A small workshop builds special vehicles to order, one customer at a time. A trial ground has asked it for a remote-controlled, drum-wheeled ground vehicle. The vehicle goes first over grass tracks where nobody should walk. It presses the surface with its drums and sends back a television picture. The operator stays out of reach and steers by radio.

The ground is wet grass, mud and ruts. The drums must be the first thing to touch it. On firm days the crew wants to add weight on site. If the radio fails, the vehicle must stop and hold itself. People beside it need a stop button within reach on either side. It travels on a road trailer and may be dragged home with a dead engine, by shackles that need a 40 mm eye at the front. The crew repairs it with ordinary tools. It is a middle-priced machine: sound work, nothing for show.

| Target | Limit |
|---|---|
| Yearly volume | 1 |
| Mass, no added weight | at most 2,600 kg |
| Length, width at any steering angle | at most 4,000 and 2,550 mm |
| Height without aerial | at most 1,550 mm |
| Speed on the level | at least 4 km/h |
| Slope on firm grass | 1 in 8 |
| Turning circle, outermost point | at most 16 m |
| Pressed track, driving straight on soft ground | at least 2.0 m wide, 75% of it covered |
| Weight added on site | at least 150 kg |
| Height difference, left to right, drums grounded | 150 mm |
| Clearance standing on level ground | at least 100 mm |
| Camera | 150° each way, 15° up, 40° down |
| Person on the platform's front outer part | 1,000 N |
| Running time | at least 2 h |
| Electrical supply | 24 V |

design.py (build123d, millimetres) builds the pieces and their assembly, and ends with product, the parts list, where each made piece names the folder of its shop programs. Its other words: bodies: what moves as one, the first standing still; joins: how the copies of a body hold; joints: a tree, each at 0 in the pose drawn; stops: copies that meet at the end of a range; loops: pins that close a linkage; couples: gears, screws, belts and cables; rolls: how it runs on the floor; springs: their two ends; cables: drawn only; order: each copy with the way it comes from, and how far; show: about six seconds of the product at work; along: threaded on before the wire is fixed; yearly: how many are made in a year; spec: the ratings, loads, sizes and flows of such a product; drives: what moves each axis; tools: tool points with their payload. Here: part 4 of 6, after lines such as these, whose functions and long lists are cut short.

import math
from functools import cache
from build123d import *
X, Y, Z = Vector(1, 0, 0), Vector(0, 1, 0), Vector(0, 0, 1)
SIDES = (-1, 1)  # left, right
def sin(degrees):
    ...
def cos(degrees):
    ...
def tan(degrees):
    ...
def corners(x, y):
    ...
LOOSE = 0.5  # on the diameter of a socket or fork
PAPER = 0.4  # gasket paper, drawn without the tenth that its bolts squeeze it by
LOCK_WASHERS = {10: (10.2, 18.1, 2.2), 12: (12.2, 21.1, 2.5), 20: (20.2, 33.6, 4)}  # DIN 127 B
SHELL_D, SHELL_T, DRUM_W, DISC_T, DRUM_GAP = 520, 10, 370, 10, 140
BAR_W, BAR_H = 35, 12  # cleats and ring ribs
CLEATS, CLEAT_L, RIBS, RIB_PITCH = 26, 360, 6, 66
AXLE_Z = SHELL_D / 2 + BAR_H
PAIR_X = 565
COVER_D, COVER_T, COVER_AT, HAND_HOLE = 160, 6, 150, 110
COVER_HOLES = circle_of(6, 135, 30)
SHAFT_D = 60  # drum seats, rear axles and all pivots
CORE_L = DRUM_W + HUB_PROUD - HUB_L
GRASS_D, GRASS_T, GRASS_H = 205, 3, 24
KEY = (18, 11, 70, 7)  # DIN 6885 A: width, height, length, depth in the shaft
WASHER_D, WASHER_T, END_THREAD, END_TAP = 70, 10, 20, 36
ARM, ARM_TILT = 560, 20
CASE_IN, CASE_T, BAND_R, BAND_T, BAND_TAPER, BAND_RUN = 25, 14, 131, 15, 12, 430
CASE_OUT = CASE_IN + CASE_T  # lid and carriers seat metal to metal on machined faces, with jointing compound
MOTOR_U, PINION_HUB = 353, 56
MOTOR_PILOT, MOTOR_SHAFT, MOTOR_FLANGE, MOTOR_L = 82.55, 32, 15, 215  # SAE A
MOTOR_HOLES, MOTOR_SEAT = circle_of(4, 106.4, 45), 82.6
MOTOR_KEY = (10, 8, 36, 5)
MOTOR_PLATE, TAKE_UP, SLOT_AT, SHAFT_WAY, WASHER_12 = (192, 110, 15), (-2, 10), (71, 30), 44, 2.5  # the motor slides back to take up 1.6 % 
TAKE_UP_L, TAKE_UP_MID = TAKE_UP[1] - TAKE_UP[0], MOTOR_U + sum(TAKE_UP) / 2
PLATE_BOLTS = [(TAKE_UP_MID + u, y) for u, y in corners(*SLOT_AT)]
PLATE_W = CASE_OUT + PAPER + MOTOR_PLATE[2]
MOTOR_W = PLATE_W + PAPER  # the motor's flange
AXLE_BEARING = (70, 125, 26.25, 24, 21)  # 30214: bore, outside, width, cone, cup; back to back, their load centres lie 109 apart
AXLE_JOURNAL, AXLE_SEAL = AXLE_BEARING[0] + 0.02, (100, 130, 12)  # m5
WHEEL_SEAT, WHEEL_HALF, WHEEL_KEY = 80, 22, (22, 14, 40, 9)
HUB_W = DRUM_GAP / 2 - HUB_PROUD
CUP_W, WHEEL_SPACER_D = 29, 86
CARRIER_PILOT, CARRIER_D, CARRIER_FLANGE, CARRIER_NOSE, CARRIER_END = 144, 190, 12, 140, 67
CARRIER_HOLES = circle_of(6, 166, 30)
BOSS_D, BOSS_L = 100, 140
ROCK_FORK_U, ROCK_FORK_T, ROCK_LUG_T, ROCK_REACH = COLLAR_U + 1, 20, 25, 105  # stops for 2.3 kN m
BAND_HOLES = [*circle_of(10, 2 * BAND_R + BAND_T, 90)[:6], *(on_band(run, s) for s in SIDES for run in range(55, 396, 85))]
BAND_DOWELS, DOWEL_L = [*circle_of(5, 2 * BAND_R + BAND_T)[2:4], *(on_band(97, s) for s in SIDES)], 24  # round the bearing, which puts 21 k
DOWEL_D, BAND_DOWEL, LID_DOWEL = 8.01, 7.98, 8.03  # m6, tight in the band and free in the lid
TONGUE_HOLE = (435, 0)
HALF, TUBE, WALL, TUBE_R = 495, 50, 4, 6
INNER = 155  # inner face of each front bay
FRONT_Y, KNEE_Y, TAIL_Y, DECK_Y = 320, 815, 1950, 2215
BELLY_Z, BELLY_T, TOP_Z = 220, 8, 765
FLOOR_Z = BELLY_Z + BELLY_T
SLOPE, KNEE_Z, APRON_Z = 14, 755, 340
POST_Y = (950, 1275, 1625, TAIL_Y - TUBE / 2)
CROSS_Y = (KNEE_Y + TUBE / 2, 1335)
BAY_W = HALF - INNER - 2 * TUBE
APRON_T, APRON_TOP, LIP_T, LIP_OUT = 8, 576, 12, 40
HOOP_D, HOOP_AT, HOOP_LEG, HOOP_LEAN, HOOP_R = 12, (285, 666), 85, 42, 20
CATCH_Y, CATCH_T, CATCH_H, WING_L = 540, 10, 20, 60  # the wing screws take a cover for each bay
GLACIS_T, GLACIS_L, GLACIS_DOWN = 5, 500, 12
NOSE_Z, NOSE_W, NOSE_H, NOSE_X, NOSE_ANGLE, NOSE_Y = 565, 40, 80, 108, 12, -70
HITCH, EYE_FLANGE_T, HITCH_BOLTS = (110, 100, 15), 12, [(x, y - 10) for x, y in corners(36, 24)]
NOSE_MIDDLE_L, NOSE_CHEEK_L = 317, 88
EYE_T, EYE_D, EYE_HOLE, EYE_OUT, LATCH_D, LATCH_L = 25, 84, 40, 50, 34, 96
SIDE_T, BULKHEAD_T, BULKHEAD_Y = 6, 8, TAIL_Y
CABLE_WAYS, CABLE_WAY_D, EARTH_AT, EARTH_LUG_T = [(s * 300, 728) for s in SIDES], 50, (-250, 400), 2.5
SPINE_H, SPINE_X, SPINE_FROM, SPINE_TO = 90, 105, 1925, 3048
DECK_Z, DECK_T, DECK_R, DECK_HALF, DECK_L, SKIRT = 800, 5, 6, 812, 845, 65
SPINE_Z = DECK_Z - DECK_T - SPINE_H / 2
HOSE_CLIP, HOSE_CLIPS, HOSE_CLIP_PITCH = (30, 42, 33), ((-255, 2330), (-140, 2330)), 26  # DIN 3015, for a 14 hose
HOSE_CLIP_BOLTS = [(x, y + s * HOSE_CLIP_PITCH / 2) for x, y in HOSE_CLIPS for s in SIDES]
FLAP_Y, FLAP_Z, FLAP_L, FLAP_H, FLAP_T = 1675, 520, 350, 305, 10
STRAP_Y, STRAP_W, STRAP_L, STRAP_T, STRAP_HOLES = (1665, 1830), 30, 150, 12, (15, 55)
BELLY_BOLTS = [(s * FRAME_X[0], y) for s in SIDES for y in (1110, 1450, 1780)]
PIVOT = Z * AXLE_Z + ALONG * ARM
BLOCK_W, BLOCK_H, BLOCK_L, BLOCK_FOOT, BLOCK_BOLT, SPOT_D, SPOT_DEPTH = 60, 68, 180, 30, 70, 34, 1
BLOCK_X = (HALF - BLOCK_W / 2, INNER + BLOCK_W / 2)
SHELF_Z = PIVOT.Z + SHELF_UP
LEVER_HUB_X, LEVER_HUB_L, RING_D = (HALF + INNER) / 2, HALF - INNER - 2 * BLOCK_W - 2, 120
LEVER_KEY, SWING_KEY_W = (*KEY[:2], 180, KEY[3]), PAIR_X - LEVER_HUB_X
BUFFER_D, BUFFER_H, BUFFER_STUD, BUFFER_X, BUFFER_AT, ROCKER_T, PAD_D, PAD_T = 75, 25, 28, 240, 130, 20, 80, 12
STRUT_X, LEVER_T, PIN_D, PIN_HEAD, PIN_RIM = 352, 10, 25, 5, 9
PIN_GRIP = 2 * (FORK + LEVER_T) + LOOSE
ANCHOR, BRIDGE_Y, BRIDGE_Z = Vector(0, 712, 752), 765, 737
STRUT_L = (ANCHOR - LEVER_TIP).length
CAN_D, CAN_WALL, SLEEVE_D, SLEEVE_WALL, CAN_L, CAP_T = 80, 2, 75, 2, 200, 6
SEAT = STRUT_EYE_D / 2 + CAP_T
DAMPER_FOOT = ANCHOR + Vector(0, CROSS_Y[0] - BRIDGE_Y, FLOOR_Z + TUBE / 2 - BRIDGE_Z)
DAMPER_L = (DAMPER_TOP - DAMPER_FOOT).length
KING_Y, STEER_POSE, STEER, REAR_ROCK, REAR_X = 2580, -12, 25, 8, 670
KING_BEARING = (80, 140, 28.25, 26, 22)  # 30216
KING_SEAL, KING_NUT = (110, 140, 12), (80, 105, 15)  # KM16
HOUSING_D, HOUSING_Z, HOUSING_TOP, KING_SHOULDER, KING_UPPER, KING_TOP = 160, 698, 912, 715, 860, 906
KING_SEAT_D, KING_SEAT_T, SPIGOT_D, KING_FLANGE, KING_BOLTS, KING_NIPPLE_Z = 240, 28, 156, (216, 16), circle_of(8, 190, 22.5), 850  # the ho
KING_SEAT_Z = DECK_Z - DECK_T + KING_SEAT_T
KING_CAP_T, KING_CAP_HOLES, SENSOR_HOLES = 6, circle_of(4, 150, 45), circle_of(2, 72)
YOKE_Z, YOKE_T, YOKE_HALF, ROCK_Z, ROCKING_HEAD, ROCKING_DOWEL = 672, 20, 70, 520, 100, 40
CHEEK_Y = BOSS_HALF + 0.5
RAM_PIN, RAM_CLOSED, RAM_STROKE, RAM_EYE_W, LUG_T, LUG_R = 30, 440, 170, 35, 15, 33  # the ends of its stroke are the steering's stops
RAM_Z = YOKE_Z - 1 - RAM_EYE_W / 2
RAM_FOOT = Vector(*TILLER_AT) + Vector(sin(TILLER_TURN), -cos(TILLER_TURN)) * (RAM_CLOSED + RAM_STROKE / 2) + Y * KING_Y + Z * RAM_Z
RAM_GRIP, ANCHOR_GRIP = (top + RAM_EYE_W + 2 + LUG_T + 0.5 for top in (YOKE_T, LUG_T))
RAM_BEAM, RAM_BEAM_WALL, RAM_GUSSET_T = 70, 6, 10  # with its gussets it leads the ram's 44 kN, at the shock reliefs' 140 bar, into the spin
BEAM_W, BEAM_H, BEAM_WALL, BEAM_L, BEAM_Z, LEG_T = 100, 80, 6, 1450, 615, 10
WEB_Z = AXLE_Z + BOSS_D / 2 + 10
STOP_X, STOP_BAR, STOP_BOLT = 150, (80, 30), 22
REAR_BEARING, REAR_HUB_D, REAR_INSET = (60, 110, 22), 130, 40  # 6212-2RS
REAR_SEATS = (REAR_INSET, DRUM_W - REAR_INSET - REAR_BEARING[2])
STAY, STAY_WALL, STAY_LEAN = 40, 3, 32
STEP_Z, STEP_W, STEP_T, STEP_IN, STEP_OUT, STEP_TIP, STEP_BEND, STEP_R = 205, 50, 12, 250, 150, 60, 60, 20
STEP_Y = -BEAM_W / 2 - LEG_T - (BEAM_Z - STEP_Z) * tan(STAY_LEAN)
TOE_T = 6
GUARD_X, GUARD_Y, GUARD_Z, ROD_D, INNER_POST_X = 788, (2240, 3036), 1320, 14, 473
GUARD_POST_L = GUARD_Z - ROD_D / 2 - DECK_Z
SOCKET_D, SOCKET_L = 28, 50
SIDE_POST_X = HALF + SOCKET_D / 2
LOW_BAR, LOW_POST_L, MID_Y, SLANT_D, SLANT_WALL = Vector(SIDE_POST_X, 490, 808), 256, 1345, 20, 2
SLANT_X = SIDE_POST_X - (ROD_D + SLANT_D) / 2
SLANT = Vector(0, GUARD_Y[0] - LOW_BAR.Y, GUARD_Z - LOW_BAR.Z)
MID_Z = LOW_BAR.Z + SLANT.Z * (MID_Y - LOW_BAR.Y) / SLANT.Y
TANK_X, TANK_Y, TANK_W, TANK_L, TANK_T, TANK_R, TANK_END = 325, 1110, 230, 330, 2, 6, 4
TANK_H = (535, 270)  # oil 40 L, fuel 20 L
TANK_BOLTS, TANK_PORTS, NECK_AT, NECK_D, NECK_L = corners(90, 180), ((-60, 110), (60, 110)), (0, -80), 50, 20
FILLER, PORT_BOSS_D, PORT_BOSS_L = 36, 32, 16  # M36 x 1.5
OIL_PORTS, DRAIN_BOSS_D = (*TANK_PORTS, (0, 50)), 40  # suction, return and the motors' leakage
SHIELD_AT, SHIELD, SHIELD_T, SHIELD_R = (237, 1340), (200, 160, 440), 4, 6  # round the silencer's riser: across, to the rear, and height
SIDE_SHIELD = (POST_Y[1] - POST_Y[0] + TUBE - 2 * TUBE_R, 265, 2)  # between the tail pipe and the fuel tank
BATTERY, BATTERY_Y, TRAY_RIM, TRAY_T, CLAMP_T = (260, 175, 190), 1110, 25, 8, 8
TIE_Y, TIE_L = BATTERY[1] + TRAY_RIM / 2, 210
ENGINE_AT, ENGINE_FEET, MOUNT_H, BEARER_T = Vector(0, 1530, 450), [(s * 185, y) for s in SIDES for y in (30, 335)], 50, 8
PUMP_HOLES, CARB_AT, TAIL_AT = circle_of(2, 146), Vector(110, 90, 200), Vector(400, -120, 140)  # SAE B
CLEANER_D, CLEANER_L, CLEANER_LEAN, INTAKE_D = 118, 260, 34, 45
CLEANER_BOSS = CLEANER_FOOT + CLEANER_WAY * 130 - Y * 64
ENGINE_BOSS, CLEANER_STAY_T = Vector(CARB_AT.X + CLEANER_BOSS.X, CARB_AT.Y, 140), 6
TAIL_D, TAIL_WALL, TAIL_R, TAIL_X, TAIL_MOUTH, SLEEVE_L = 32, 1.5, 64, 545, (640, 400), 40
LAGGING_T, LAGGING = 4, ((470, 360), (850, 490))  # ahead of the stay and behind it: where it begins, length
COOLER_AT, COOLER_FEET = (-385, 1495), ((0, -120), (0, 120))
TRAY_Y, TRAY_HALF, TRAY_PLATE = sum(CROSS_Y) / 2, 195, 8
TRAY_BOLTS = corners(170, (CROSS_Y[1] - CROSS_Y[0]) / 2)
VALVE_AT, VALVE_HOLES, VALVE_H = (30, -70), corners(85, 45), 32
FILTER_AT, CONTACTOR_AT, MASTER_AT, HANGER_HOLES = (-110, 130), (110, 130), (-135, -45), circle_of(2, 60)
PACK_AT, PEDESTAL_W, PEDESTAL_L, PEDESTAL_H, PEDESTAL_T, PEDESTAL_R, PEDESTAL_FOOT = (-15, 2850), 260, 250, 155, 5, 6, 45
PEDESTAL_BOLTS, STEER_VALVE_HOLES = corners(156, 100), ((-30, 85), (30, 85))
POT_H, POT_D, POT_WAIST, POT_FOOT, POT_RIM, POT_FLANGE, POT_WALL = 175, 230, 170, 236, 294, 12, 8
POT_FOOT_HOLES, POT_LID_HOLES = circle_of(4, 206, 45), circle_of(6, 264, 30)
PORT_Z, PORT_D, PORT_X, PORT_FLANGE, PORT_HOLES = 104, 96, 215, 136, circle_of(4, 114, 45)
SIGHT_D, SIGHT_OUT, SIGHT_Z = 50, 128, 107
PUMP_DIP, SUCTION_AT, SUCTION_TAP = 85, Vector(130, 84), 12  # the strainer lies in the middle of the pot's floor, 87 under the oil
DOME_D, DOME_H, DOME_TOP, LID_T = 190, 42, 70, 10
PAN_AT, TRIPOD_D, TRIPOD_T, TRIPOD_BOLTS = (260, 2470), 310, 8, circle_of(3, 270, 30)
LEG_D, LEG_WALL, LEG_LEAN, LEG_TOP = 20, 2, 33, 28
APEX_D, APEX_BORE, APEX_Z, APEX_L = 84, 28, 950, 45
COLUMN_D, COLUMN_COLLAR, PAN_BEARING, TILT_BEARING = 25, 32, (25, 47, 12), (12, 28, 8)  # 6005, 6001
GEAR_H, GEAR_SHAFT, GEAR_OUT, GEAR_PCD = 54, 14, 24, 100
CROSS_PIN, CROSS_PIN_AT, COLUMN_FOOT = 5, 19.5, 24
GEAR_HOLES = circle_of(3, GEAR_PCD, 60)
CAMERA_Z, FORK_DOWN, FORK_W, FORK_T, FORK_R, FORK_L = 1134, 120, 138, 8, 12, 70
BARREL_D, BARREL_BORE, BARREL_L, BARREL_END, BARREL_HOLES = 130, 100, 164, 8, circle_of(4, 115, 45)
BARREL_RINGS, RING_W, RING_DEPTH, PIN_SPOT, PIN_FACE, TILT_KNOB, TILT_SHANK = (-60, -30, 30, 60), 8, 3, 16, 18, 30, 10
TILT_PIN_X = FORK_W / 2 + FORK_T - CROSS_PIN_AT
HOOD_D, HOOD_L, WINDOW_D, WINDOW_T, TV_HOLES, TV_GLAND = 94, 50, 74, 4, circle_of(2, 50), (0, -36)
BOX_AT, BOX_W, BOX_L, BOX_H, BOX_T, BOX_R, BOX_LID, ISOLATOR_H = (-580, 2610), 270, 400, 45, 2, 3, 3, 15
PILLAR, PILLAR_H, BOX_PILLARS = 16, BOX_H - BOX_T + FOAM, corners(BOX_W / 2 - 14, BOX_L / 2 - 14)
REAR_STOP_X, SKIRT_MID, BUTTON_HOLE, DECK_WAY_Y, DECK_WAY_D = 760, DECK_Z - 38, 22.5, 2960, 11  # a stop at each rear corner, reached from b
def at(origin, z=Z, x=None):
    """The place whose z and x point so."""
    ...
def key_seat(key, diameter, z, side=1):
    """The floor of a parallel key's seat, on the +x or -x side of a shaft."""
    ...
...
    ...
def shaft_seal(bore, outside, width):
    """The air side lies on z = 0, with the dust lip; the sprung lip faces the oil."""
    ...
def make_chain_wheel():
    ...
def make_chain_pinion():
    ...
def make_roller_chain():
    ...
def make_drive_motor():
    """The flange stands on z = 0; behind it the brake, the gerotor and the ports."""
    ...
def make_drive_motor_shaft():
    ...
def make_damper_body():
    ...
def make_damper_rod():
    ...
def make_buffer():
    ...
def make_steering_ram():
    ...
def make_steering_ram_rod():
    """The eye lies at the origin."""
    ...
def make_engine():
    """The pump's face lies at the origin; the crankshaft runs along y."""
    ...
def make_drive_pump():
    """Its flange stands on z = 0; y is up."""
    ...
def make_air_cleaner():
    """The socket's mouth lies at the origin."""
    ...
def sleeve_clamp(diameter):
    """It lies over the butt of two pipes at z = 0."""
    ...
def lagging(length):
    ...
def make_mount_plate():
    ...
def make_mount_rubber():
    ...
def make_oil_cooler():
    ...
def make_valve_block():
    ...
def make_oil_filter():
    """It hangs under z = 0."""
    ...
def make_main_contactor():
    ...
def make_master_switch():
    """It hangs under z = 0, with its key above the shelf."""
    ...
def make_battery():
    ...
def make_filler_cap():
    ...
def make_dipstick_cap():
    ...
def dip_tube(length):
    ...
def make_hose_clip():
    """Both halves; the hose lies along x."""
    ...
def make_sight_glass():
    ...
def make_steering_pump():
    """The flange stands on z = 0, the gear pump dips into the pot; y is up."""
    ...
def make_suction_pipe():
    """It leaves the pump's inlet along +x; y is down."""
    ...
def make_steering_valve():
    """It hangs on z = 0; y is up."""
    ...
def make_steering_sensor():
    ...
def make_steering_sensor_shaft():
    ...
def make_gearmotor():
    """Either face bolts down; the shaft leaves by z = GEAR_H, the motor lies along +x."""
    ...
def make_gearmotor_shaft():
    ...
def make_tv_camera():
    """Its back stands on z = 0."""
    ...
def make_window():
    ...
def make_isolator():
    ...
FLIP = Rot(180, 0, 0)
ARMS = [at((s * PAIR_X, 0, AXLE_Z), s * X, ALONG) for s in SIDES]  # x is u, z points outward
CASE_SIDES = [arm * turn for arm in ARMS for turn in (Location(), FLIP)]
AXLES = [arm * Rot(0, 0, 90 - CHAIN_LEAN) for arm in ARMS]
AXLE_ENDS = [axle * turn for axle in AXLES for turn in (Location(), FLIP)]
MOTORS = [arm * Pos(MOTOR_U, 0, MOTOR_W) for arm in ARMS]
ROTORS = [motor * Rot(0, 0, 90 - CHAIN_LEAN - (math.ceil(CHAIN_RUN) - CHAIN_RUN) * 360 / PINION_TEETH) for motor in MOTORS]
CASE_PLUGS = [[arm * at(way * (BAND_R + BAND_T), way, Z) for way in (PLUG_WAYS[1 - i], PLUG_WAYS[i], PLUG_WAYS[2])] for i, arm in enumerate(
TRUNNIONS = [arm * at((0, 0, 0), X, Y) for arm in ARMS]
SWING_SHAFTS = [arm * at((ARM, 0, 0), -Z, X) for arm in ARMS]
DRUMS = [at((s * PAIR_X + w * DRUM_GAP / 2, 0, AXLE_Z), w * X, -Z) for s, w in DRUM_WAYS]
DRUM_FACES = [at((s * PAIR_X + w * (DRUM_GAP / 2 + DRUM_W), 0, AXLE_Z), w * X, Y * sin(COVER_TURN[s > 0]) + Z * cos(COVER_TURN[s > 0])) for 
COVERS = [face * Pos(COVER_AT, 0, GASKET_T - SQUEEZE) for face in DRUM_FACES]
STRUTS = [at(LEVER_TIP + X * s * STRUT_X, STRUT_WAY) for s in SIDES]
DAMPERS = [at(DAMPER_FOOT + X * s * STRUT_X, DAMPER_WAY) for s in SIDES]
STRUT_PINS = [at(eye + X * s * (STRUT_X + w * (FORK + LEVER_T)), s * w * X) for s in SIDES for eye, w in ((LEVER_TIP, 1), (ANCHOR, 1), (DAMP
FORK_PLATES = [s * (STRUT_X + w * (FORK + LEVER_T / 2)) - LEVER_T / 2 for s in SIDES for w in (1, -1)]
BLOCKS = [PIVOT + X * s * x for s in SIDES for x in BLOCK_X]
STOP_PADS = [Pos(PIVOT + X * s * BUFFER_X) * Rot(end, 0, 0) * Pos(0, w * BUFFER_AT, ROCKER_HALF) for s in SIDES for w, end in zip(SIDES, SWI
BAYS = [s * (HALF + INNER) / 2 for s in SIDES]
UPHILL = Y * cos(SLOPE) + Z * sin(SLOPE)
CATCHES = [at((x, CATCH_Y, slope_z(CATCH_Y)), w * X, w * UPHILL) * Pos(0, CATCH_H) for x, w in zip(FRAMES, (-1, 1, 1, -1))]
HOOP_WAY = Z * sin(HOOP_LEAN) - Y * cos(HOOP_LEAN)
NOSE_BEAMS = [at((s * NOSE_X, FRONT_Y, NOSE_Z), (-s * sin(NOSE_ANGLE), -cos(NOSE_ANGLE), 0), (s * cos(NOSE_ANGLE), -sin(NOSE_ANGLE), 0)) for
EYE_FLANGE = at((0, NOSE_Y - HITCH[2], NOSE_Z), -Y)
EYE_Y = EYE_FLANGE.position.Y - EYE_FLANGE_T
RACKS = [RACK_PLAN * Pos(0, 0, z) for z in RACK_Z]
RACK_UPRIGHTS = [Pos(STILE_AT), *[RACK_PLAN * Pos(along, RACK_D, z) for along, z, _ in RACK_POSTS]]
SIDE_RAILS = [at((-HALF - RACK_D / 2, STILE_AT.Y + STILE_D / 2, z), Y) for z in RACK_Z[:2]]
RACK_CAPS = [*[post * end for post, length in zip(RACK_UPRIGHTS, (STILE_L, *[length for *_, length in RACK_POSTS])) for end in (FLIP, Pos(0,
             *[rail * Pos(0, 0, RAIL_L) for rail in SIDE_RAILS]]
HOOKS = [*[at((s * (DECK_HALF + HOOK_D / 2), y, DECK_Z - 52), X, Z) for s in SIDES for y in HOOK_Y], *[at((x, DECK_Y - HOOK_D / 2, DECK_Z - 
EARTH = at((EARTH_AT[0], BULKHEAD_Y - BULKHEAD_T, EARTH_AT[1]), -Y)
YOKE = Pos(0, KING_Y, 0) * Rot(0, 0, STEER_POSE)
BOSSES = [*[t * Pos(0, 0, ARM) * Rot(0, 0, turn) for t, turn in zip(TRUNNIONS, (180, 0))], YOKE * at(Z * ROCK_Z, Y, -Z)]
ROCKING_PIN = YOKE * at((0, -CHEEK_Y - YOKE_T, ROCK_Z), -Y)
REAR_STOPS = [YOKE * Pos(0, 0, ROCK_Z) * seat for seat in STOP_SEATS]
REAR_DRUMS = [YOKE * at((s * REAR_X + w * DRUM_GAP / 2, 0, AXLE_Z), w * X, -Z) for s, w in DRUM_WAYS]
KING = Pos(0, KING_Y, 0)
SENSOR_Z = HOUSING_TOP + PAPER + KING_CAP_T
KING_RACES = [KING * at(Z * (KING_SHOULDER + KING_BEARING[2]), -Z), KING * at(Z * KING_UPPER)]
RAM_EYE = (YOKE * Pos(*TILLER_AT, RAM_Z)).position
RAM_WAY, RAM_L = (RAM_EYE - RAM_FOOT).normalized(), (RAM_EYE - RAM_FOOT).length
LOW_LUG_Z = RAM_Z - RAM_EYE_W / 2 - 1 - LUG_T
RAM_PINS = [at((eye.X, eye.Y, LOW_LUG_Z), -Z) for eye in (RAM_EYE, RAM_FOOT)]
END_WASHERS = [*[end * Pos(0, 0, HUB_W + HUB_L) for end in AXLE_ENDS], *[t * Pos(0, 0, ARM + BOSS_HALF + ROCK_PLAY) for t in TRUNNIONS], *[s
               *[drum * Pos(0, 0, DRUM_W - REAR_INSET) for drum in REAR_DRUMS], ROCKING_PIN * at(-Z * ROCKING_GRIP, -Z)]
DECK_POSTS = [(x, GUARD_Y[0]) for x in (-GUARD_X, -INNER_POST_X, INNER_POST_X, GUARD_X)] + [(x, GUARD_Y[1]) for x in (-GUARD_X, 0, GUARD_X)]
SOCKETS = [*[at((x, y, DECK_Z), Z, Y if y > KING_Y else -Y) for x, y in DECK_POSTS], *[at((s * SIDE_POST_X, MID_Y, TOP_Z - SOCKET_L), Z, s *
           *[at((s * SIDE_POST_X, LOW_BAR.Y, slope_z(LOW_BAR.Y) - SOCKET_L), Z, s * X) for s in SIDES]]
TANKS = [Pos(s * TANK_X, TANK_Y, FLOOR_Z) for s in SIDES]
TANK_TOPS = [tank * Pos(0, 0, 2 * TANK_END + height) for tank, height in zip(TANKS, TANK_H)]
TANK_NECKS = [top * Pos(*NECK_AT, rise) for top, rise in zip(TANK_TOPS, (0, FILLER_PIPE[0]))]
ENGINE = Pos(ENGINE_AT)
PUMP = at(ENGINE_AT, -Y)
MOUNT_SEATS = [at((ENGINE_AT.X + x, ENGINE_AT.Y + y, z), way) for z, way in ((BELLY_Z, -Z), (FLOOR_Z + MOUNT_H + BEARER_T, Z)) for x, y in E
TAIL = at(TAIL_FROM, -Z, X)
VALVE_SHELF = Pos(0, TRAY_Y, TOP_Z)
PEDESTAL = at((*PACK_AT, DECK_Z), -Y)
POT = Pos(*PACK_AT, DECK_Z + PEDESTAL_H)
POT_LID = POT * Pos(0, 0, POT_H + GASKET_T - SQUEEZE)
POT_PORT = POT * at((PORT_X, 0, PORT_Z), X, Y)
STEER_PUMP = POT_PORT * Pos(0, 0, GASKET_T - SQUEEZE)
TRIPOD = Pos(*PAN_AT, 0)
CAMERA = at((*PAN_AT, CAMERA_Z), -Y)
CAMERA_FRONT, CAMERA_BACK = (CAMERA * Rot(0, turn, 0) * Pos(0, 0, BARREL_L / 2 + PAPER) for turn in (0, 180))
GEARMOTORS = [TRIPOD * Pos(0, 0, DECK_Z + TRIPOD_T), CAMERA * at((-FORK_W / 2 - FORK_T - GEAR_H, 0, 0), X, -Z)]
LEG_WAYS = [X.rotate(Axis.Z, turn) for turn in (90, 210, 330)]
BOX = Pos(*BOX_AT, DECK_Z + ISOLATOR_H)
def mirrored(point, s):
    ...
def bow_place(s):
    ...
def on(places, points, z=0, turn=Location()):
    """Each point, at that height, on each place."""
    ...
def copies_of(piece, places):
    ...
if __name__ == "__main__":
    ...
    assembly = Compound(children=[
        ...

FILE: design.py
        Pos(-BLOCK_X[1], PIVOT.Y, SHELF_Z) * make_left_inner_shelf(),  # Left inner shelf-1
        Pos(BLOCK_X[1], PIVOT.Y, SHELF_Z) * make_inner_shelf(),  # Inner shelf-1
        *copies_of(make_strut_bridge(), [at((x - BAY_W / 2, BRIDGE_Y, BRIDGE_Z), X) for x in BAYS]),  # Strut bridge
        *copies_of(make_anchor_lug(), [at(eye + X * x, X) for eye in (ANCHOR, DAMPER_FOOT) for x in FORK_PLATES]),  # Anchor lug
        *copies_of(make_apron(), [at((x, FRONT_Y, (APRON_Z + APRON_TOP) / 2), -Y) for x in BAYS]),  # Apron
        *copies_of(make_apron_lip(), [Pos(x, FRONT_Y - APRON_T, APRON_TOP - LIP_T) for x in BAYS]),  # Apron lip
        *copies_of(make_hoop(), [at(Vector(x - (BAY_W - HOOP_D) / 2, *HOOP_AT) - HOOP_WAY * HOOP_LEG, HOOP_WAY.cross(X), HOOP_WAY) for x in BAYS]),  # Hoop
        *copies_of(make_catch_lug(), CATCHES),  # Catch lug
        *copies_of(wing_screw(10, WING_L, 56), [catch * Pos(0, 0, WING_L / 2) for catch in CATCHES]),  # Wing screw
        *copies_of(nut(10), [catch * Pos(0, 0, CATCH_T / 2) for catch in CATCHES]),  # Catch nut
        at((0, KNEE_Y - 3, KNEE_Z - GLACIS_DOWN - GLACIS_T), X.cross(UPHILL)) * make_glacis_plate(),  # Glacis plate-1
        at((-INNER, FRONT_Y + TUBE / 2, NOSE_Z), X) * make_nose_cross_member(),  # Nose cross member-1
        *copies_of(make_nose_beam(), NOSE_BEAMS),  # Nose beam
        at((0, FRONT_Y, NOSE_Z), -Y) * make_nose_middle_beam(),  # Nose middle beam-1
        *copies_of(make_nose_cheek(), [beam * at((NOSE_W / 2, 0, (FRONT_Y - NOSE_Y) / cos(NOSE_ANGLE) - NOSE_CHEEK_L / 2 - SIDE_T), X, Z) for beam in NOSE_BEAMS]),  # Nose cheek
        at((0, NOSE_Y, NOSE_Z), -Y) * make_hitch_plate(),  # Hitch plate-1
        EYE_FLANGE * make_eye_flange(),  # Eye flange-1
        *copies_of(bolt(12, 25), on([EYE_FLANGE], HITCH_BOLTS, EYE_FLANGE_T)),  # Hitch bolt
        at((EYE_T / 2, EYE_Y, NOSE_Z), -X, -Y) * make_towing_eye(),  # Towing eye-1
        at((-LATCH_L / 2, EYE_Y - LATCH_D / 2, NOSE_Z + 30 + LATCH_D / 2), X) * make_hitch_bar(),  # Hitch bar-1
        *copies_of(make_side_plate(), [at((s * (HALF + SIDE_T / 2) - SIDE_T / 2, 0, 0), X) for s in SIDES]),  # Side plate
        at((0, BULKHEAD_Y, 0), -Y) * make_bulkhead(),  # Bulkhead-1
        *copies_of(grommet(CABLE_WAY_D - 10, CABLE_WAY_D, BULKHEAD_T), [at((x, BULKHEAD_Y, z), Y) for x, z in CABLE_WAYS]),  # Bulkhead grommet
        EARTH * make_earth_lug(),  # Earth lug-1
        EARTH * Pos(0, 0, EARTH_LUG_T) * bolt(8, 12),  # Earth bolt-1
        at((-HALF, BULKHEAD_Y + RAM_BEAM / 2, RAM_Z), X) * make_ram_beam(),  # Ram beam-1
        *copies_of(make_spine(), [at((s * SPINE_X, SPINE_FROM, SPINE_Z), Y) for s in SIDES]),  # Spine
        *copies_of(make_deck_bearer(), [at((s * (SPINE_X + TUBE / 2), DECK_Y - TUBE / 2, SPINE_Z), s * X) for s in SIDES]),  # Deck bearer
        at((TUBE / 2 - SPINE_X, DECK_Y - TUBE / 2, SPINE_Z), X) * make_spine_tie(),  # Spine tie-1
        *copies_of(make_ram_lug(), [Pos(RAM_FOOT.X, RAM_FOOT.Y, z) for z in (LOW_LUG_Z, YOKE_Z)]),  # Ram lug
        *copies_of(make_ram_gusset(), [at((s * (SPINE_X + (TUBE + RAM_GUSSET_T) / 2) - RAM_GUSSET_T / 2, 0, 0), X) for s in SIDES]),  # Ram gusset
        at(Z * DECK_Z, -Z, -X) * make_deck(),  # Deck-1
        *copies_of(make_deck_corner(), on([Pos(0, DECK_Y + DECK_L / 2)], corners(DECK_HALF - (DECK_R + DECK_T) / 2, (DECK_L - DECK_R - DECK_T) / 2), DECK_Z - SKIRT)),  # Deck corner
        *copies_of(make_lashing_hook(), HOOKS),  # Lashing hook
        *copies_of(grommet(6.5, DECK_WAY_D, DECK_T), [Pos(s * REAR_STOP_X, DECK_WAY_Y, DECK_Z) for s in SIDES]),  # Deck grommet
        *copies_of(make_hose_clip(), on([Location()], HOSE_CLIPS, DECK_Z)),  # Hose clip
        *copies_of(bolt(6, 40), on([Location()], HOSE_CLIP_BOLTS, DECK_Z + HOSE_CLIP[2])),  # Hose clip bolt
        KING * Pos(0, 0, KING_SEAT_Z - KING_SEAT_T) * make_kingpin_seat(),  # Kingpin seat-1
        KING * make_kingpin_housing(),  # Kingpin housing-1
        *copies_of(bolt(12, 30), on([KING], KING_BOLTS, KING_SEAT_Z + KING_FLANGE[1])),  # Housing bolt
        *copies_of(make_rack_tube(), RACKS),  # Rack tube
        RACK_UPRIGHTS[0] * make_rack_stile(),  # Rack stile-1
        RACK_UPRIGHTS[1] * make_rack_post(),  # Rack post-1
        RACK_UPRIGHTS[2] * make_rack_tie(),  # Rack tie-1
        *copies_of(make_side_rail(), SIDE_RAILS),  # Side rail
        *copies_of(make_rack_cap(), RACK_CAPS),  # Rack cap
        *copies_of(make_guard_socket(), SOCKETS),  # Guard socket
        Pos(0, 0, BELLY_Z) * make_belly_plate(),  # Belly plate-1
        *copies_of(bolt(10, 25), [at((x, y, BELLY_Z), -Z) for x, y in BELLY_BOLTS]),  # Belly bolt
        at((-HALF - SIDE_T, FLAP_Y, FLAP_Z), -X, -Y) * make_side_flap(),  # Side flap-1
        *copies_of(make_flap_strap(), [at((-HALF - SIDE_T - FLAP_T, y, FLAP_Z), -X, -Y) for y in STRAP_Y]),  # Flap strap
        *copies_of(bolt(8, 40), [at((-HALF - SIDE_T - FLAP_T - STRAP_T, y, FLAP_Z + STRAP_HOLES[1]), -X) for y in STRAP_Y]),  # Flap bolt
        *copies_of(wing_screw(8, 40, 42), [at((-HALF - SIDE_T - FLAP_T - STRAP_T, y, FLAP_Z + STRAP_HOLES[0]), -X, Z) for y in STRAP_Y]),  # Flap wing screw
        *copies_of(lock_nut(8), [at((-HALF, y, FLAP_Z + z), X) for y in STRAP_Y for z in STRAP_HOLES]),  # Flap nut
        # guard
        *copies_of(make_guard_post(), [Pos(x, y, DECK_Z) for x, y in DECK_POSTS] + [Pos(s * SIDE_POST_X, MID_Y, MID_Z + 10 - GUARD_POST_L) for s in SIDES]),  # Guard post
        *copies_of(make_guard_low_post(), [Pos(mirrored(LOW_BAR, s) - Z * (ROD_D / 2 + LOW_POST_L)) for s in SIDES]),  # Guard low post
        *copies_of(make_guard_long_rod(), [at((-GUARD_X - ROD_D / 2, y, GUARD_Z), X) for y in GUARD_Y]),  # Guard long rod
        *copies_of(make_guard_side_rod(), [at((s * GUARD_X, GUARD_Y[0] + ROD_D / 2, GUARD_Z), Y) for s in SIDES]),  # Guard side rod
        *copies_of(make_guard_slant_rail(), [at((s * SLANT_X, LOW_BAR.Y, LOW_BAR.Z), SLANT) for s in SIDES]),  # Guard slant rail
        at((-MID_HALF, MID_Y, MID_Z), X) * make_guard_middle_bar(),  # Guard middle bar-1
        at((-SIDE_POST_X - ROD_D, LOW_BAR.Y, LOW_BAR.Z), X) * make_guard_low_bar(),  # Guard low bar-1
        *copies_of(make_guard_bow(), [bow_place(s) for s in SIDES]),  # Guard bow
        *copies_of(bolt(6, 10), [socket * at((ROD_D / 2 + 10, 0, SOCKET_L - 15), X) for socket in SOCKETS]),  # Socket screw
        # drums
        *copies_of(make_drum_shell(), DRUMS + REAR_DRUMS),  # Drum shell
        *copies_of(make_inner_disc(), DRUMS),  # Inner disc
        *copies_of(make_outer_disc(), [face * Pos(0, 0, -DISC_T) for face in DRUM_FACES]),  # Outer disc
        *copies_of(make_cleat(), [drum * Rot(0, 0, 360 * k / CLEATS) * Pos((SHELL_D + BAR_H) / 2, 0, (DRUM_W - CLEAT_L) / 2) for drum in DRUMS for k in range(CLEATS)]),  # Cleat
        *copies_of(make_drum_hub(), [end * Pos(0, 0, HUB_W) for end in AXLE_ENDS]),  # Drum hub
        *copies_of(make_core_tube(), [drum * Pos(0, 0, DRUM_W - CORE_L) for drum in DRUMS]),  # Core tube
        *copies_of(make_grass_guard(), [drum * Pos(0, 0, -GRASS_H) for drum in DRUMS]),  # Grass guard
        *copies_of(make_cover_gasket(), [face * Pos(COVER_AT, 0, 0) for face in DRUM_FACES]),  # Cover gasket
        *copies_of(make_drum_cover(), COVERS),  # Drum cover
        *copies_of(bolt(8, 16), on(COVERS, COVER_HOLES, COVER_T)),  # Cover bolt
        *copies_of(make_rear_disc(), [drum * Pos(0, 0, z) for drum in REAR_DRUMS for z in (0, DRUM_W - DISC_T)]),  # Rear disc
        *copies_of(make_ring_rib(), [drum * Pos(0, 0, (DRUM_W - BAR_W) / 2 + (k - (RIBS - 1) / 2) * RIB_PITCH) for drum in REAR_DRUMS for k in range(RIBS)]),  # Ring rib
        *copies_of(make_rear_hub(), REAR_DRUMS),  # Rear hub
        *copies_of(make_end_washer(), END_WASHERS),  # End washer
        *copies_of(lock_washer(END_THREAD), [washer * Pos(0, 0, WASHER_T) for washer in END_WASHERS]),  # End lock washer
        *copies_of(bolt(END_THREAD, 45), [washer * Pos(0, 0, WASHER_T + LOCK_WASHERS[END_THREAD][2]) for washer in END_WASHERS]),  # End bolt
        # chain cases
        *copies_of(make_case_back(), [arm * Pos(0, 0, CASE_IN) for arm in ARMS]),  # Case back
        *copies_of(make_case_band(), ARMS),  # Case band
        *copies_of(make_trunnion(), TRUNNIONS),  # Trunnion

        *copies_of(make_rock_fork(), [t * Pos(0, 0, ROCK_FORK_U) for t in TRUNNIONS]),  # Rock fork
        *copies_of(make_case_lid(), [arm * Pos(0, 0, -CASE_OUT) for arm in ARMS]),  # Case lid
        *copies_of(dowel(DOWEL_D, DOWEL_L), on(ARMS, BAND_DOWELS, -CASE_IN - DOWEL_L / 2)),  # Lid dowel
        *copies_of(bolt(8, 25), on(ARMS, [*BAND_HOLES, TONGUE_HOLE], -CASE_OUT, FLIP)),  # Lid bolt
        *copies_of(make_drain_plug(), [plugs[2] for plugs in CASE_PLUGS]),  # Level plug
        *copies_of(make_breather(), [plugs[1] for plugs in CASE_PLUGS]),  # Breather
        *copies_of(make_drain_plug(), [plugs[0] for plugs in CASE_PLUGS] + on(TANKS, [(0, 0)], -BELLY_T, FLIP)),  # Drain plug
        *copies_of(make_bearing_carrier(), CASE_SIDES),  # Bearing carrier
        *copies_of(bolt(10, 25), on(CASE_SIDES, CARRIER_HOLES, CASE_OUT + CARRIER_FLANGE)),  # Carrier bolt
        *copies_of(taper_cup(*AXLE_BEARING), [side * Pos(0, 0, CUP_W) for side in CASE_SIDES]),  # Axle bearing cup
        *copies_of(taper_cone(*AXLE_BEARING), [side * Pos(0, 0, CUP_W) for side in CASE_SIDES]),  # Axle bearing cone
        *copies_of(shaft_seal(*AXLE_SEAL), [side * Pos(0, 0, CARRIER_END) * FLIP for side in CASE_SIDES]),  # Axle seal
        *copies_of(make_live_axle(), AXLES),  # Live axle
        *copies_of(make_wheel_spacer(), CASE_SIDES),  # Wheel spacer
        *copies_of(make_seal_collar(), CASE_SIDES),  # Seal collar
        *copies_of(parallel_key(KEY), [end * key_seat(KEY, SHAFT_D, AXLE_KEY_W) for end in AXLE_ENDS]),  # Hub key
        *copies_of(parallel_key(WHEEL_KEY), [axle * key_seat(WHEEL_KEY, WHEEL_SEAT, 0, s) for axle in AXLES for s in SIDES]),  # Wheel key
        *copies_of(make_chain_wheel(), AXLES),  # Chain wheel
        *copies_of(make_roller_chain(), ARMS),  # Roller chain
        *copies_of(make_chain_pinion(), [rotor * Pos(0, 0, -MOTOR_W) for rotor in ROTORS]),  # Chain pinion
        *copies_of(set_screw(6, 8), [rotor * at((MOTOR_SHAFT / 2 + MOTOR_KEY[1] - MOTOR_KEY[3] + 8, 0, -MOTOR_W), X) for rotor in ROTORS]),  # Pinion set screw
        *copies_of(parallel_key(MOTOR_KEY), [rotor * key_seat(MOTOR_KEY, MOTOR_SHAFT, -MOTOR_W) for rotor in ROTORS]),  # Pinion key
        *copies_of(make_plate_gasket(), [arm * Pos(TAKE_UP_MID, 0, CASE_OUT) for arm in ARMS]),  # Plate gasket
        *copies_of(make_motor_plate(), [arm * Pos(MOTOR_U, 0, CASE_OUT + PAPER) for arm in ARMS]),  # Motor plate
        *copies_of(make_plate_washer(), on(ARMS, PLATE_BOLTS, PLATE_W)),  # Plate washer
        *copies_of(bolt(12, 30), on(ARMS, PLATE_BOLTS, PLATE_W + WASHER_12)),  # Plate bolt
        *copies_of(make_motor_gasket(), [arm * Pos(MOTOR_U, 0, PLATE_W) for arm in ARMS]),  # Motor gasket
        *copies_of(make_drive_motor(), MOTORS),  # Drive motor
        *copies_of(make_drive_motor_shaft(), ROTORS),  # Drive motor shaft
        *copies_of(lock_washer(12), on(MOTORS, MOTOR_HOLES, MOTOR_FLANGE)),  # Motor lock washer
        *copies_of(bolt(12, 30), on(MOTORS, MOTOR_HOLES, MOTOR_FLANGE + LOCK_WASHERS[12][2])),  # Motor bolt
        # front suspension
        *copies_of(make_pivot_boss(), BOSSES),  # Pivot boss
        *copies_of(make_bush(), [arm * at((ARM + w * BOSS_L / 2, 0, 0), w * X) for arm in ARMS for w in SIDES] + [at(PIVOT + X * s * x, s * w * X, -Z) for s in SIDES for x, w in ((HALF, 1), (INNER, -1))]
                   + [YOKE * at((0, w * BOSS_L / 2, ROCK_Z), w * Y) for w in SIDES]),  # Bush
        *copies_of(make_swing_shaft(), SWING_SHAFTS),  # Swing shaft
        *copies_of(make_rock_lug(), [arm * at((0, 0, 0), -Y) for arm in ARMS]),  # Rock lug
        *copies_of(parallel_key(LEVER_KEY), [shaft * key_seat(LEVER_KEY, SHAFT_D, SWING_KEY_W, s) for shaft in SWING_SHAFTS for s in SIDES]),  # Lever key
        *copies_of(make_pivot_block(), [at(centre, X) for centre in BLOCKS]),  # Pivot block
        *copies_of(bolt(16, 50), [at(centre + Vector(0, w * BLOCK_BOLT, BLOCK_H - BLOCK_FOOT + SPOT_DEPTH), -Z) for centre in BLOCKS for w in SIDES]),  # Block bolt
        *copies_of(make_grease_nipple(), [boss * at(X * BOSS_D / 2, X) for boss in BOSSES] + [at(centre - Z * BOSS_D / 2, -Z) for centre in BLOCKS]
                   + [KING * at((0, -HOUSING_D / 2, KING_NIPPLE_Z), -Y)]),  # Grease nipple
        *copies_of(make_lever_hub(), [shaft * Pos(0, 0, PAIR_X - LEVER_HUB_X - LEVER_HUB_L / 2) for shaft in SWING_SHAFTS]),  # Lever hub
        *copies_of(make_spring_lever(), [at(PIVOT + X * x, X) for x in FORK_PLATES]),  # Spring lever
        *copies_of(make_stop_rocker(), [at(PIVOT + X * (s * BUFFER_X - ROCKER_T / 2), X) for s in SIDES]),  # Stop rocker
        *copies_of(make_stop_pad(), STOP_PADS),  # Stop pad
        *copies_of(make_buffer(), [at((s * BUFFER_X, PIVOT.Y + w * BUFFER_AT, SHELF_Z), -Z) for s in SIDES for w in SIDES] + REAR_STOPS),  # Buffer
        *copies_of(make_strut_eye(), [strut * at(Z * z, X) for strut in STRUTS for z in (0, STRUT_L)]),  # Strut eye
        *copies_of(make_sleeve_cap(), [strut * Pos(0, 0, SEAT - CAP_T) for strut in STRUTS]),  # Sleeve cap
        *copies_of(make_spring_sleeve(), [strut * Pos(0, 0, SEAT) for strut in STRUTS]),  # Spring sleeve
        *copies_of(make_outer_spring(), [strut * Pos(0, 0, SEAT) for strut in STRUTS]),  # Outer spring
        *copies_of(make_inner_spring(), [strut * Pos(0, 0, SEAT) for strut in STRUTS]),  # Inner spring
        *copies_of(make_spring_can(), [strut * Pos(0, 0, STRUT_L - SEAT - CAN_L) for strut in STRUTS]),  # Spring can
        *copies_of(make_can_cap(), [strut * Pos(0, 0, STRUT_L - SEAT) for strut in STRUTS]),  # Can cap
        *copies_of(make_damper_body(), DAMPERS),  # Damper body
        *copies_of(make_damper_rod(), [damper * Pos(0, 0, DAMPER_L) * FLIP for damper in DAMPERS]),  # Damper rod
        *copies_of(make_strut_pin(), STRUT_PINS),  # Strut pin
        *copies_of(circlip(PIN_D), [pin * Pos(0, 0, -PIN_GRIP - CLIPS[PIN_D][1]) for pin in STRUT_PINS]),  # Strut circlip
        # steering and rear frame
        *copies_of(taper_cup(*KING_BEARING), KING_RACES),  # Kingpin bearing cup
        *copies_of(taper_cone(*KING_BEARING), KING_RACES),  # Kingpin bearing cone
        KING * Pos(0, 0, HOUSING_Z + 2) * shaft_seal(*KING_SEAL),  # Kingpin seal-1
        YOKE * make_kingpin(),  # Kingpin-1
        YOKE * Pos(0, 0, KING_NUT_Z) * make_kingpin_nut(),  # Kingpin nut-1
        KING * Pos(0, 0, HOUSING_TOP) * make_cap_gasket(),  # Cap gasket-1
        KING * Pos(0, 0, HOUSING_TOP + PAPER) * make_kingpin_cap(),  # Kingpin cap-1
        *copies_of(cap_screw(5, 16), on([KING], KING_CAP_HOLES, SENSOR_Z)),  # Kingpin cap screw
        KING * Pos(0, 0, SENSOR_Z) * make_steering_sensor(),  # Steering sensor-1
        YOKE * Pos(0, 0, SENSOR_Z) * make_steering_sensor_shaft(),  # Steering sensor shaft-1
        *copies_of(cap_screw(5, 10), on([KING], SENSOR_HOLES, SENSOR_Z + 4)),  # Sensor screw
        YOKE * Pos(0, 0, YOKE_Z) * make_yoke_plate(),  # Yoke plate-1
        *copies_of(make_yoke_cheek(), [YOKE * at((0, y, ROCK_Z), -Y) for y in (-CHEEK_Y, CHEEK_Y + YOKE_T)]),  # Yoke cheek
        YOKE * Pos(0, 0, LOW_LUG_Z) * make_tiller_lug(),  # Tiller lug-1
        *copies_of(make_stop_bar(), [stop * Pos(0, 0, -STOP_BAR[1]) for stop in REAR_STOPS]),  # Stop bar
        *copies_of(bolt(12, 35), [stop * at((w * STOP_BOLT, s * (CHEEK_Y + YOKE_T), -STOP_BAR[1] / 2), s * Y) for s in SIDES for stop in REAR_STOPS for w in SIDES]),  # Stop bar bolt
        ROCKING_PIN * make_rocking_pin(),  # Rocking pin-1
        ROCKING_PIN * Pos(0, ROCKING_DOWEL, WASHER_T - DOWEL_L) * dowel(8, DOWEL_L),  # Rocking dowel-1
        at(RAM_FOOT, RAM_WAY, Z) * make_steering_ram(),  # Steering ram-1
        at(RAM_EYE, RAM_WAY, Z) * make_steering_ram_rod(),  # Steering ram rod-1
        RAM_PINS[0] * make_ram_pin(),  # Ram pin-1
        RAM_PINS[1] * make_anchor_pin(),  # Anchor pin-1
        *copies_of(circlip(RAM_PIN), [pin * Pos(0, 0, -grip - CLIPS[RAM_PIN][1]) for pin, grip in zip(RAM_PINS, (RAM_GRIP, ANCHOR_GRIP))]),  # Ram circlip
        YOKE * at((-BEAM_L / 2, 0, BEAM_Z), X) * make_rear_beam(),  # Rear beam-1
        *copies_of(make_beam_cap(), [YOKE * at((s * BEAM_L / 2, 0, BEAM_Z), s * X) for s in SIDES]),  # Beam cap
        *copies_of(make_beam_gusset(), [YOKE * at((0, y, ROCK_Z), -Y) for y in (-BEAM_W / 2, BEAM_W / 2 + LEG_T)]),  # Beam gusset
        *copies_of(make_leg_plate(), [YOKE * at((s * REAR_X, w * (BEAM_W + LEG_T) / 2 + s * LEG_T / 2, AXLE_Z), -s * Y, s * X) for s in SIDES for w in SIDES]),  # Leg plate
        *copies_of(make_leg_web(), [YOKE * at((s * REAR_X - LEG_T / 2, 0, (WEB_Z + BEAM_Z - BEAM_H / 2) / 2), X) for s in SIDES]),  # Leg web
        *copies_of(make_axle_boss(), [YOKE * at((s * REAR_X, 0, AXLE_Z), X) for s in SIDES]),  # Axle boss
        *copies_of(make_rear_axle(), [YOKE * at((s * REAR_X, 0, AXLE_Z), X) for s in SIDES]),  # Rear axle
        *copies_of(ball_ring(*REAR_BEARING, False), [drum * Pos(0, 0, z) for drum in REAR_DRUMS for z in REAR_SEATS]),  # Drum bearing outer
        *copies_of(ball_ring(*REAR_BEARING, True), [drum * Pos(0, 0, z) for drum in REAR_DRUMS for z in REAR_SEATS]),  # Drum bearing inner
        *copies_of(make_bearing_spacer(), [drum * Pos(0, 0, REAR_SEATS[0] + REAR_BEARING[2]) for drum in REAR_DRUMS]),  # Bearing spacer
        *copies_of(make_boss_spacer(), REAR_DRUMS),  # Boss spacer
        *copies_of(make_step_stay(), [YOKE * at((s * REAR_X, STEP_Y, STEP_Z), (0, sin(STAY_LEAN), cos(STAY_LEAN))) for s in SIDES]),  # Step stay
        *copies_of(make_step_bar(), [YOKE * at((s * REAR_X, STEP_Y, STEP_Z), -s * Y, s * X) for s in SIDES]),  # Step bar
        *copies_of(make_toe_plate(), [YOKE * at((s * REAR_X, STEP_Y - 12 + s * TOE_T / 2, STEP_Z), -s * Y, s * X) for s in SIDES]),  # Toe plate
        # engine bay
        *copies_of(make_tank_floor(), TANKS),  # Tank floor
        *copies_of(make_drain_boss(), on(TANKS, [(0, 0)], -BELLY_T)),  # Drain boss
        *copies_of(make_oil_tank_half(), [TANKS[0] * Pos(0, 0, TANK_END) * Rot(0, 0, turn) for turn in (0, 180)]),  # Oil tank half
        *copies_of(make_fuel_tank_half(), [TANKS[1] * Pos(0, 0, TANK_END) * Rot(0, 0, turn) for turn in (0, 180)]),  # Fuel tank half
        TANK_TOPS[0] * Pos(0, 0, -TANK_END) * make_oil_tank_top(),  # Oil tank top-1
        TANK_TOPS[1] * Pos(0, 0, -TANK_END) * make_tank_top(),  # Tank top-1
        TANK_TOPS[1] * Pos(NECK_AT) * make_filler_pipe(),  # Filler pipe-1
        *copies_of(make_filler_neck(), TANK_NECKS),  # Filler neck
        TANK_NECKS[0] * Pos(0, 0, NECK_L) * make_dipstick_cap(),  # Dipstick cap-1
        *copies_of(make_filler_cap(), [TANK_NECKS[1] * Pos(0, 0, NECK_L), POT_LID * Pos(0, 0, DOME_H)]),  # Filler cap
        *copies_of(make_port_boss(), on(TANK_TOPS[:1], OIL_PORTS) + on(TANK_TOPS[1:], TANK_PORTS)),  # Port boss
        *copies_of(dip_tube(TANK_H[0]), on(TANK_TOPS[:1], OIL_PORTS, PORT_BOSS_L)),  # Oil dip tube
        *copies_of(dip_tube(TANK_H[1]), on(TANK_TOPS[1:], TANK_PORTS, PORT_BOSS_L)),  # Dip tube
        Pos(*SHIELD_AT, FLOOR_Z) * make_heat_shield(),  # Heat shield-1
        at((HALF, sum(POST_Y[:2]) / 2, TOP_Z - TUBE - SIDE_SHIELD[1] / 2), X) * make_side_shield(),  # Side shield-1
        *copies_of(bolt(8, 12), on(TANKS, TANK_BOLTS, TANK_END)),  # Tank bolt
        Pos(0, BATTERY_Y, FLOOR_Z) * make_battery_tray(),  # Battery tray-1
        *copies_of(make_battery(), [Pos(0, BATTERY_Y + s * BATTERY[1] / 2, FLOOR_Z) for s in SIDES]),  # Battery
        Pos(0, BATTERY_Y, FLOOR_Z + BATTERY[2]) * make_battery_clamp(),  # Battery clamp-1
        *copies_of(make_tie_rod(), [Pos(0, BATTERY_Y + s * TIE_Y, FLOOR_Z + 0.5 + TIE_L) for s in SIDES]),  # Tie rod
        *copies_of(lock_nut(8), [Pos(0, BATTERY_Y + s * TIE_Y, FLOOR_Z + BATTERY[2] + CLAMP_T) for s in SIDES]),  # Tie nut
        ENGINE * make_engine(),  # Engine-1
        *copies_of(make_mount_rubber(), on([ENGINE], ENGINE_FEET, FLOOR_Z - ENGINE_AT.Z)),  # Mount rubber
        *copies_of(make_mount_plate(), on([ENGINE], ENGINE_FEET, FLOOR_Z - ENGINE_AT.Z) + on([ENGINE], ENGINE_FEET, FLOOR_Z + MOUNT_H - ENGINE_AT.Z, FLIP)),  # Mount plate
        *copies_of(lock_washer(10), MOUNT_SEATS),  # Mount lock washer
        *copies_of(bolt(10, 20), [seat * Pos(0, 0, LOCK_WASHERS[10][2]) for seat in MOUNT_SEATS]),  # Mount bolt
        PUMP * make_drive_pump(),  # Drive pump-1
        *copies_of(bolt(12, 35), on([PUMP], PUMP_HOLES, 14)),  # Pump bolt
        ENGINE * Pos(CARB_AT) * make_air_cleaner(),  # Air cleaner-1
        ENGINE * Pos(CARB_AT) * Rot(0, 0, -90) * sleeve_clamp(INTAKE_D),  # Cleaner clamp-1
        ENGINE * at(ENGINE_BOSS, X) * make_cleaner_stay(),  # Cleaner stay-1
        *copies_of(bolt(10, 20), [ENGINE * at(boss + way * CLEANER_STAY_T, way) for boss, way in ((ENGINE_BOSS, Z), (CARB_AT + CLEANER_BOSS, -Y))]),  # Cleaner bolt
        TAIL * make_tail_pipe(),  # Tail pipe-1
        at((TAIL_X, LAGGING[0][0], TAIL_FROM.Z), Y) * lagging(LAGGING[0][1]),  # Front lagging-1
        at((TAIL_X, LAGGING[1][0], TAIL_FROM.Z), Y) * lagging(LAGGING[1][1]),  # Rear lagging-1
        at((TAIL_MOUTH[0] + 3, TAIL_MOUTH[1], TAIL_FROM.Z), -X) * make_pipe_nozzle(),  # Pipe nozzle-1
        at((TAIL_X, CROSS_Y[0] + SIDE_T / 2, TAIL_FROM.Z + LOOSE / 2), -Y) * make_pipe_stay(),  # Pipe stay-1
        at(TAIL_FROM, X, Z) * sleeve_clamp(TAIL_D),  # Pipe clamp-1
        Pos(*COOLER_AT, FLOOR_Z) * make_oil_cooler(),  # Oil cooler-1
        *copies_of(bolt(8, 12), on([Pos(*COOLER_AT, FLOOR_Z)], COOLER_FEET, 4)),  # Cooler bolt
        VALVE_SHELF * make_valve_shelf(),  # Valve shelf-1
        *copies_of(bolt(10, 25), on([VALVE_SHELF], TRAY_BOLTS, TRAY_PLATE)),  # Shelf bolt
        VALVE_SHELF * Pos(*VALVE_AT, TRAY_PLATE) * make_valve_block(),  # Valve block-1
        *copies_of(bolt(8, 40), on([VALVE_SHELF * Pos(VALVE_AT)], VALVE_HOLES, TRAY_PLATE + VALVE_H)),  # Valve bolt
        VALVE_SHELF * Pos(FILTER_AT) * make_oil_filter(),  # Oil filter-1
        VALVE_SHELF * Pos(CONTACTOR_AT) * make_main_contactor(),  # Main contactor-1
        VALVE_SHELF * Pos(MASTER_AT) * make_master_switch(),  # Master switch-1
        *copies_of(bolt(6, 16), on([VALVE_SHELF * Pos(centre) for centre in (FILTER_AT, CONTACTOR_AT, MASTER_AT)], HANGER_HOLES, TRAY_PLATE)),  # Hanger bolt
        # steering power pack
        PEDESTAL * make_pedestal(),  # Pedestal-1
        *copies_of(bolt(8, 20), on([Pos(PACK_AT)], PEDESTAL_BOLTS, DECK_Z + PEDESTAL_T)),  # Pedestal bolt
        *copies_of(lock_nut(8), on([Location()], DECK_HOLES[8], DECK_Z - DECK_T, FLIP)),  # Deck nut
        POT * make_oil_pot(),  # Oil pot-1
        *copies_of(bolt(8, 16), on([POT], POT_FOOT_HOLES, -PEDESTAL_T, FLIP)),  # Pot bolt
        POT * Pos(0, 0, POT_H) * make_pot_gasket(),  # Pot gasket-1
        POT_LID * make_pot_lid(),  # Pot lid-1
        *copies_of(bolt(8, 25), on([POT_LID], POT_LID_HOLES, LID_T)),  # Pot lid bolt
        POT * at((0, -SIGHT_OUT, SIGHT_Z), -Y) * make_sight_glass(),  # Sight glass-1
        POT_PORT * make_pump_gasket(),  # Pump gasket-1
        STEER_PUMP * make_steering_pump(),  # Steering pump-1
        STEER_PUMP * at(-Z * PUMP_DIP, -X, -Z) * make_suction_pipe(),  # Suction pipe-1
        *copies_of(bolt(8, 25), on([STEER_PUMP], PORT_HOLES, 12)),  # Steering pump bolt
        PEDESTAL * at((PEDESTAL_T - PEDESTAL_W / 2, STEER_VALVE_HOLES[0][1], 0), X, -Z) * make_steering_valve(),  # Steering valve-1
        *copies_of(bolt(8, 16), [PEDESTAL * at((-PEDESTAL_W / 2, y, z), -X) for z, y in STEER_VALVE_HOLES]),  # Steering valve bolt
        # camera
        TRIPOD * Pos(0, 0, DECK_Z) * make_tripod_base(),  # Tripod base-1
        *copies_of(bolt(8, 25), on([TRIPOD], TRIPOD_BOLTS, DECK_Z + TRIPOD_T)),  # Tripod bolt
        *copies_of(make_tripod_leg(), [TRIPOD * at(out * (LEG_TOP + LEG_RISE * tan(LEG_LEAN)) + Z * (DECK_Z + TRIPOD_T), Z * cos(LEG_LEAN) - out * sin(LEG_LEAN), out * cos(LEG_LEAN) + Z * sin(LEG_LEAN)) for out in LEG_WAYS]),  # Tripod leg
        TRIPOD * Pos(0, 0, APEX_Z) * make_tripod_head(),  # Tripod head-1
        TRIPOD * Pos(0, 0, APEX_Z + APEX_L - PAN_BEARING[2]) * ball_ring(*PAN_BEARING, False),  # Pan bearing outer-1
        TRIPOD * Pos(0, 0, APEX_Z + APEX_L - PAN_BEARING[2]) * ball_ring(*PAN_BEARING, True),  # Pan bearing inner-1
        TRIPOD * make_pan_column(),  # Pan column-1
        GEARMOTORS[0] * at((-COLUMN_FOOT / 2, 0, GEAR_H + CROSS_PIN_AT), X) * dowel(CROSS_PIN, COLUMN_FOOT),  # Pan cross pin-1
        *copies_of(make_gearmotor(), GEARMOTORS),  # Gearmotor
        *copies_of(make_gearmotor_shaft(), [GEARMOTORS[0], GEARMOTORS[1] * Rot(0, 0, 90)]),  # Gearmotor shaft
        *copies_of(bolt(6, 60), on(GEARMOTORS[:1], GEAR_HOLES, GEAR_H) + on(GEARMOTORS[1:], GEAR_HOLES, 0, FLIP)),  # Gearmotor bolt
        CAMERA * make_camera_fork(),  # Camera fork-1
        GEARMOTORS[1] * Pos(0, 0, GEAR_H) * make_fork_cheek(),  # Fork cheek-1
        CAMERA * at(X * FORK_W / 2, X) * ball_ring(*TILT_BEARING, False),  # Tilt bearing outer-1
        CAMERA * at(X * FORK_W / 2, X) * ball_ring(*TILT_BEARING, True),  # Tilt bearing inner-1
        CAMERA * at(X * (FORK_W / 2 + FORK_T), X) * make_tilt_pin(),  # Tilt pin-1
        CAMERA * at((-TILT_PIN_X, -PIN_FACE, 0), Y) * dowel(CROSS_PIN, 2 * PIN_FACE),  # Tilt cross pin-1
        CAMERA * make_camera_barrel(),  # Camera barrel-1
        *copies_of(make_barrel_gasket(), [end * Pos(0, 0, -PAPER) for end in (CAMERA_FRONT, CAMERA_BACK)]),  # Barrel gasket
        CAMERA_FRONT * make_lens_hood(),  # Lens hood-1
        CAMERA_FRONT * Pos(0, 0, BARREL_END + HOOD_L - 20) * make_window(),  # Window-1
        CAMERA_BACK * make_camera_back(),  # Camera back-1
        *copies_of(cap_screw(5, 16), on([CAMERA_FRONT, CAMERA_BACK], BARREL_HOLES, BARREL_END)),  # Barrel screw
        CAMERA_BACK * Pos(0, 0, -3) * FLIP * make_tv_camera(),  # TV camera-1
        *copies_of(cap_screw(5, 20), on([CAMERA_BACK], TV_HOLES, BARREL_END)),  # TV screw
        # radio and controls
        *copies_of(make_isolator(), on([BOX], BOX_PILLARS, -ISOLATOR_H)),  # Isolator
        *copies_of(lock_nut(6), on([Location()], DECK_HOLES[6], DECK_Z - DECK_T, FLIP)),  # Isolator nut
        BOX * make_control_box(),  # Control box-1

        *copies_of(make_box_corner(), on([BOX], corners((BOX_W - BOX_R - BOX_T) / 2, (BOX_L - BOX_R - BOX_T) / 2))),  # Box corner
        *copies_of(make_box_pillar(), on([BOX], BOX_PILLARS, BOX_T)),  # Box pillar
        BOX * Pos(0, 0, BOX_H) * make_box_gasket(),  # Box gasket-1
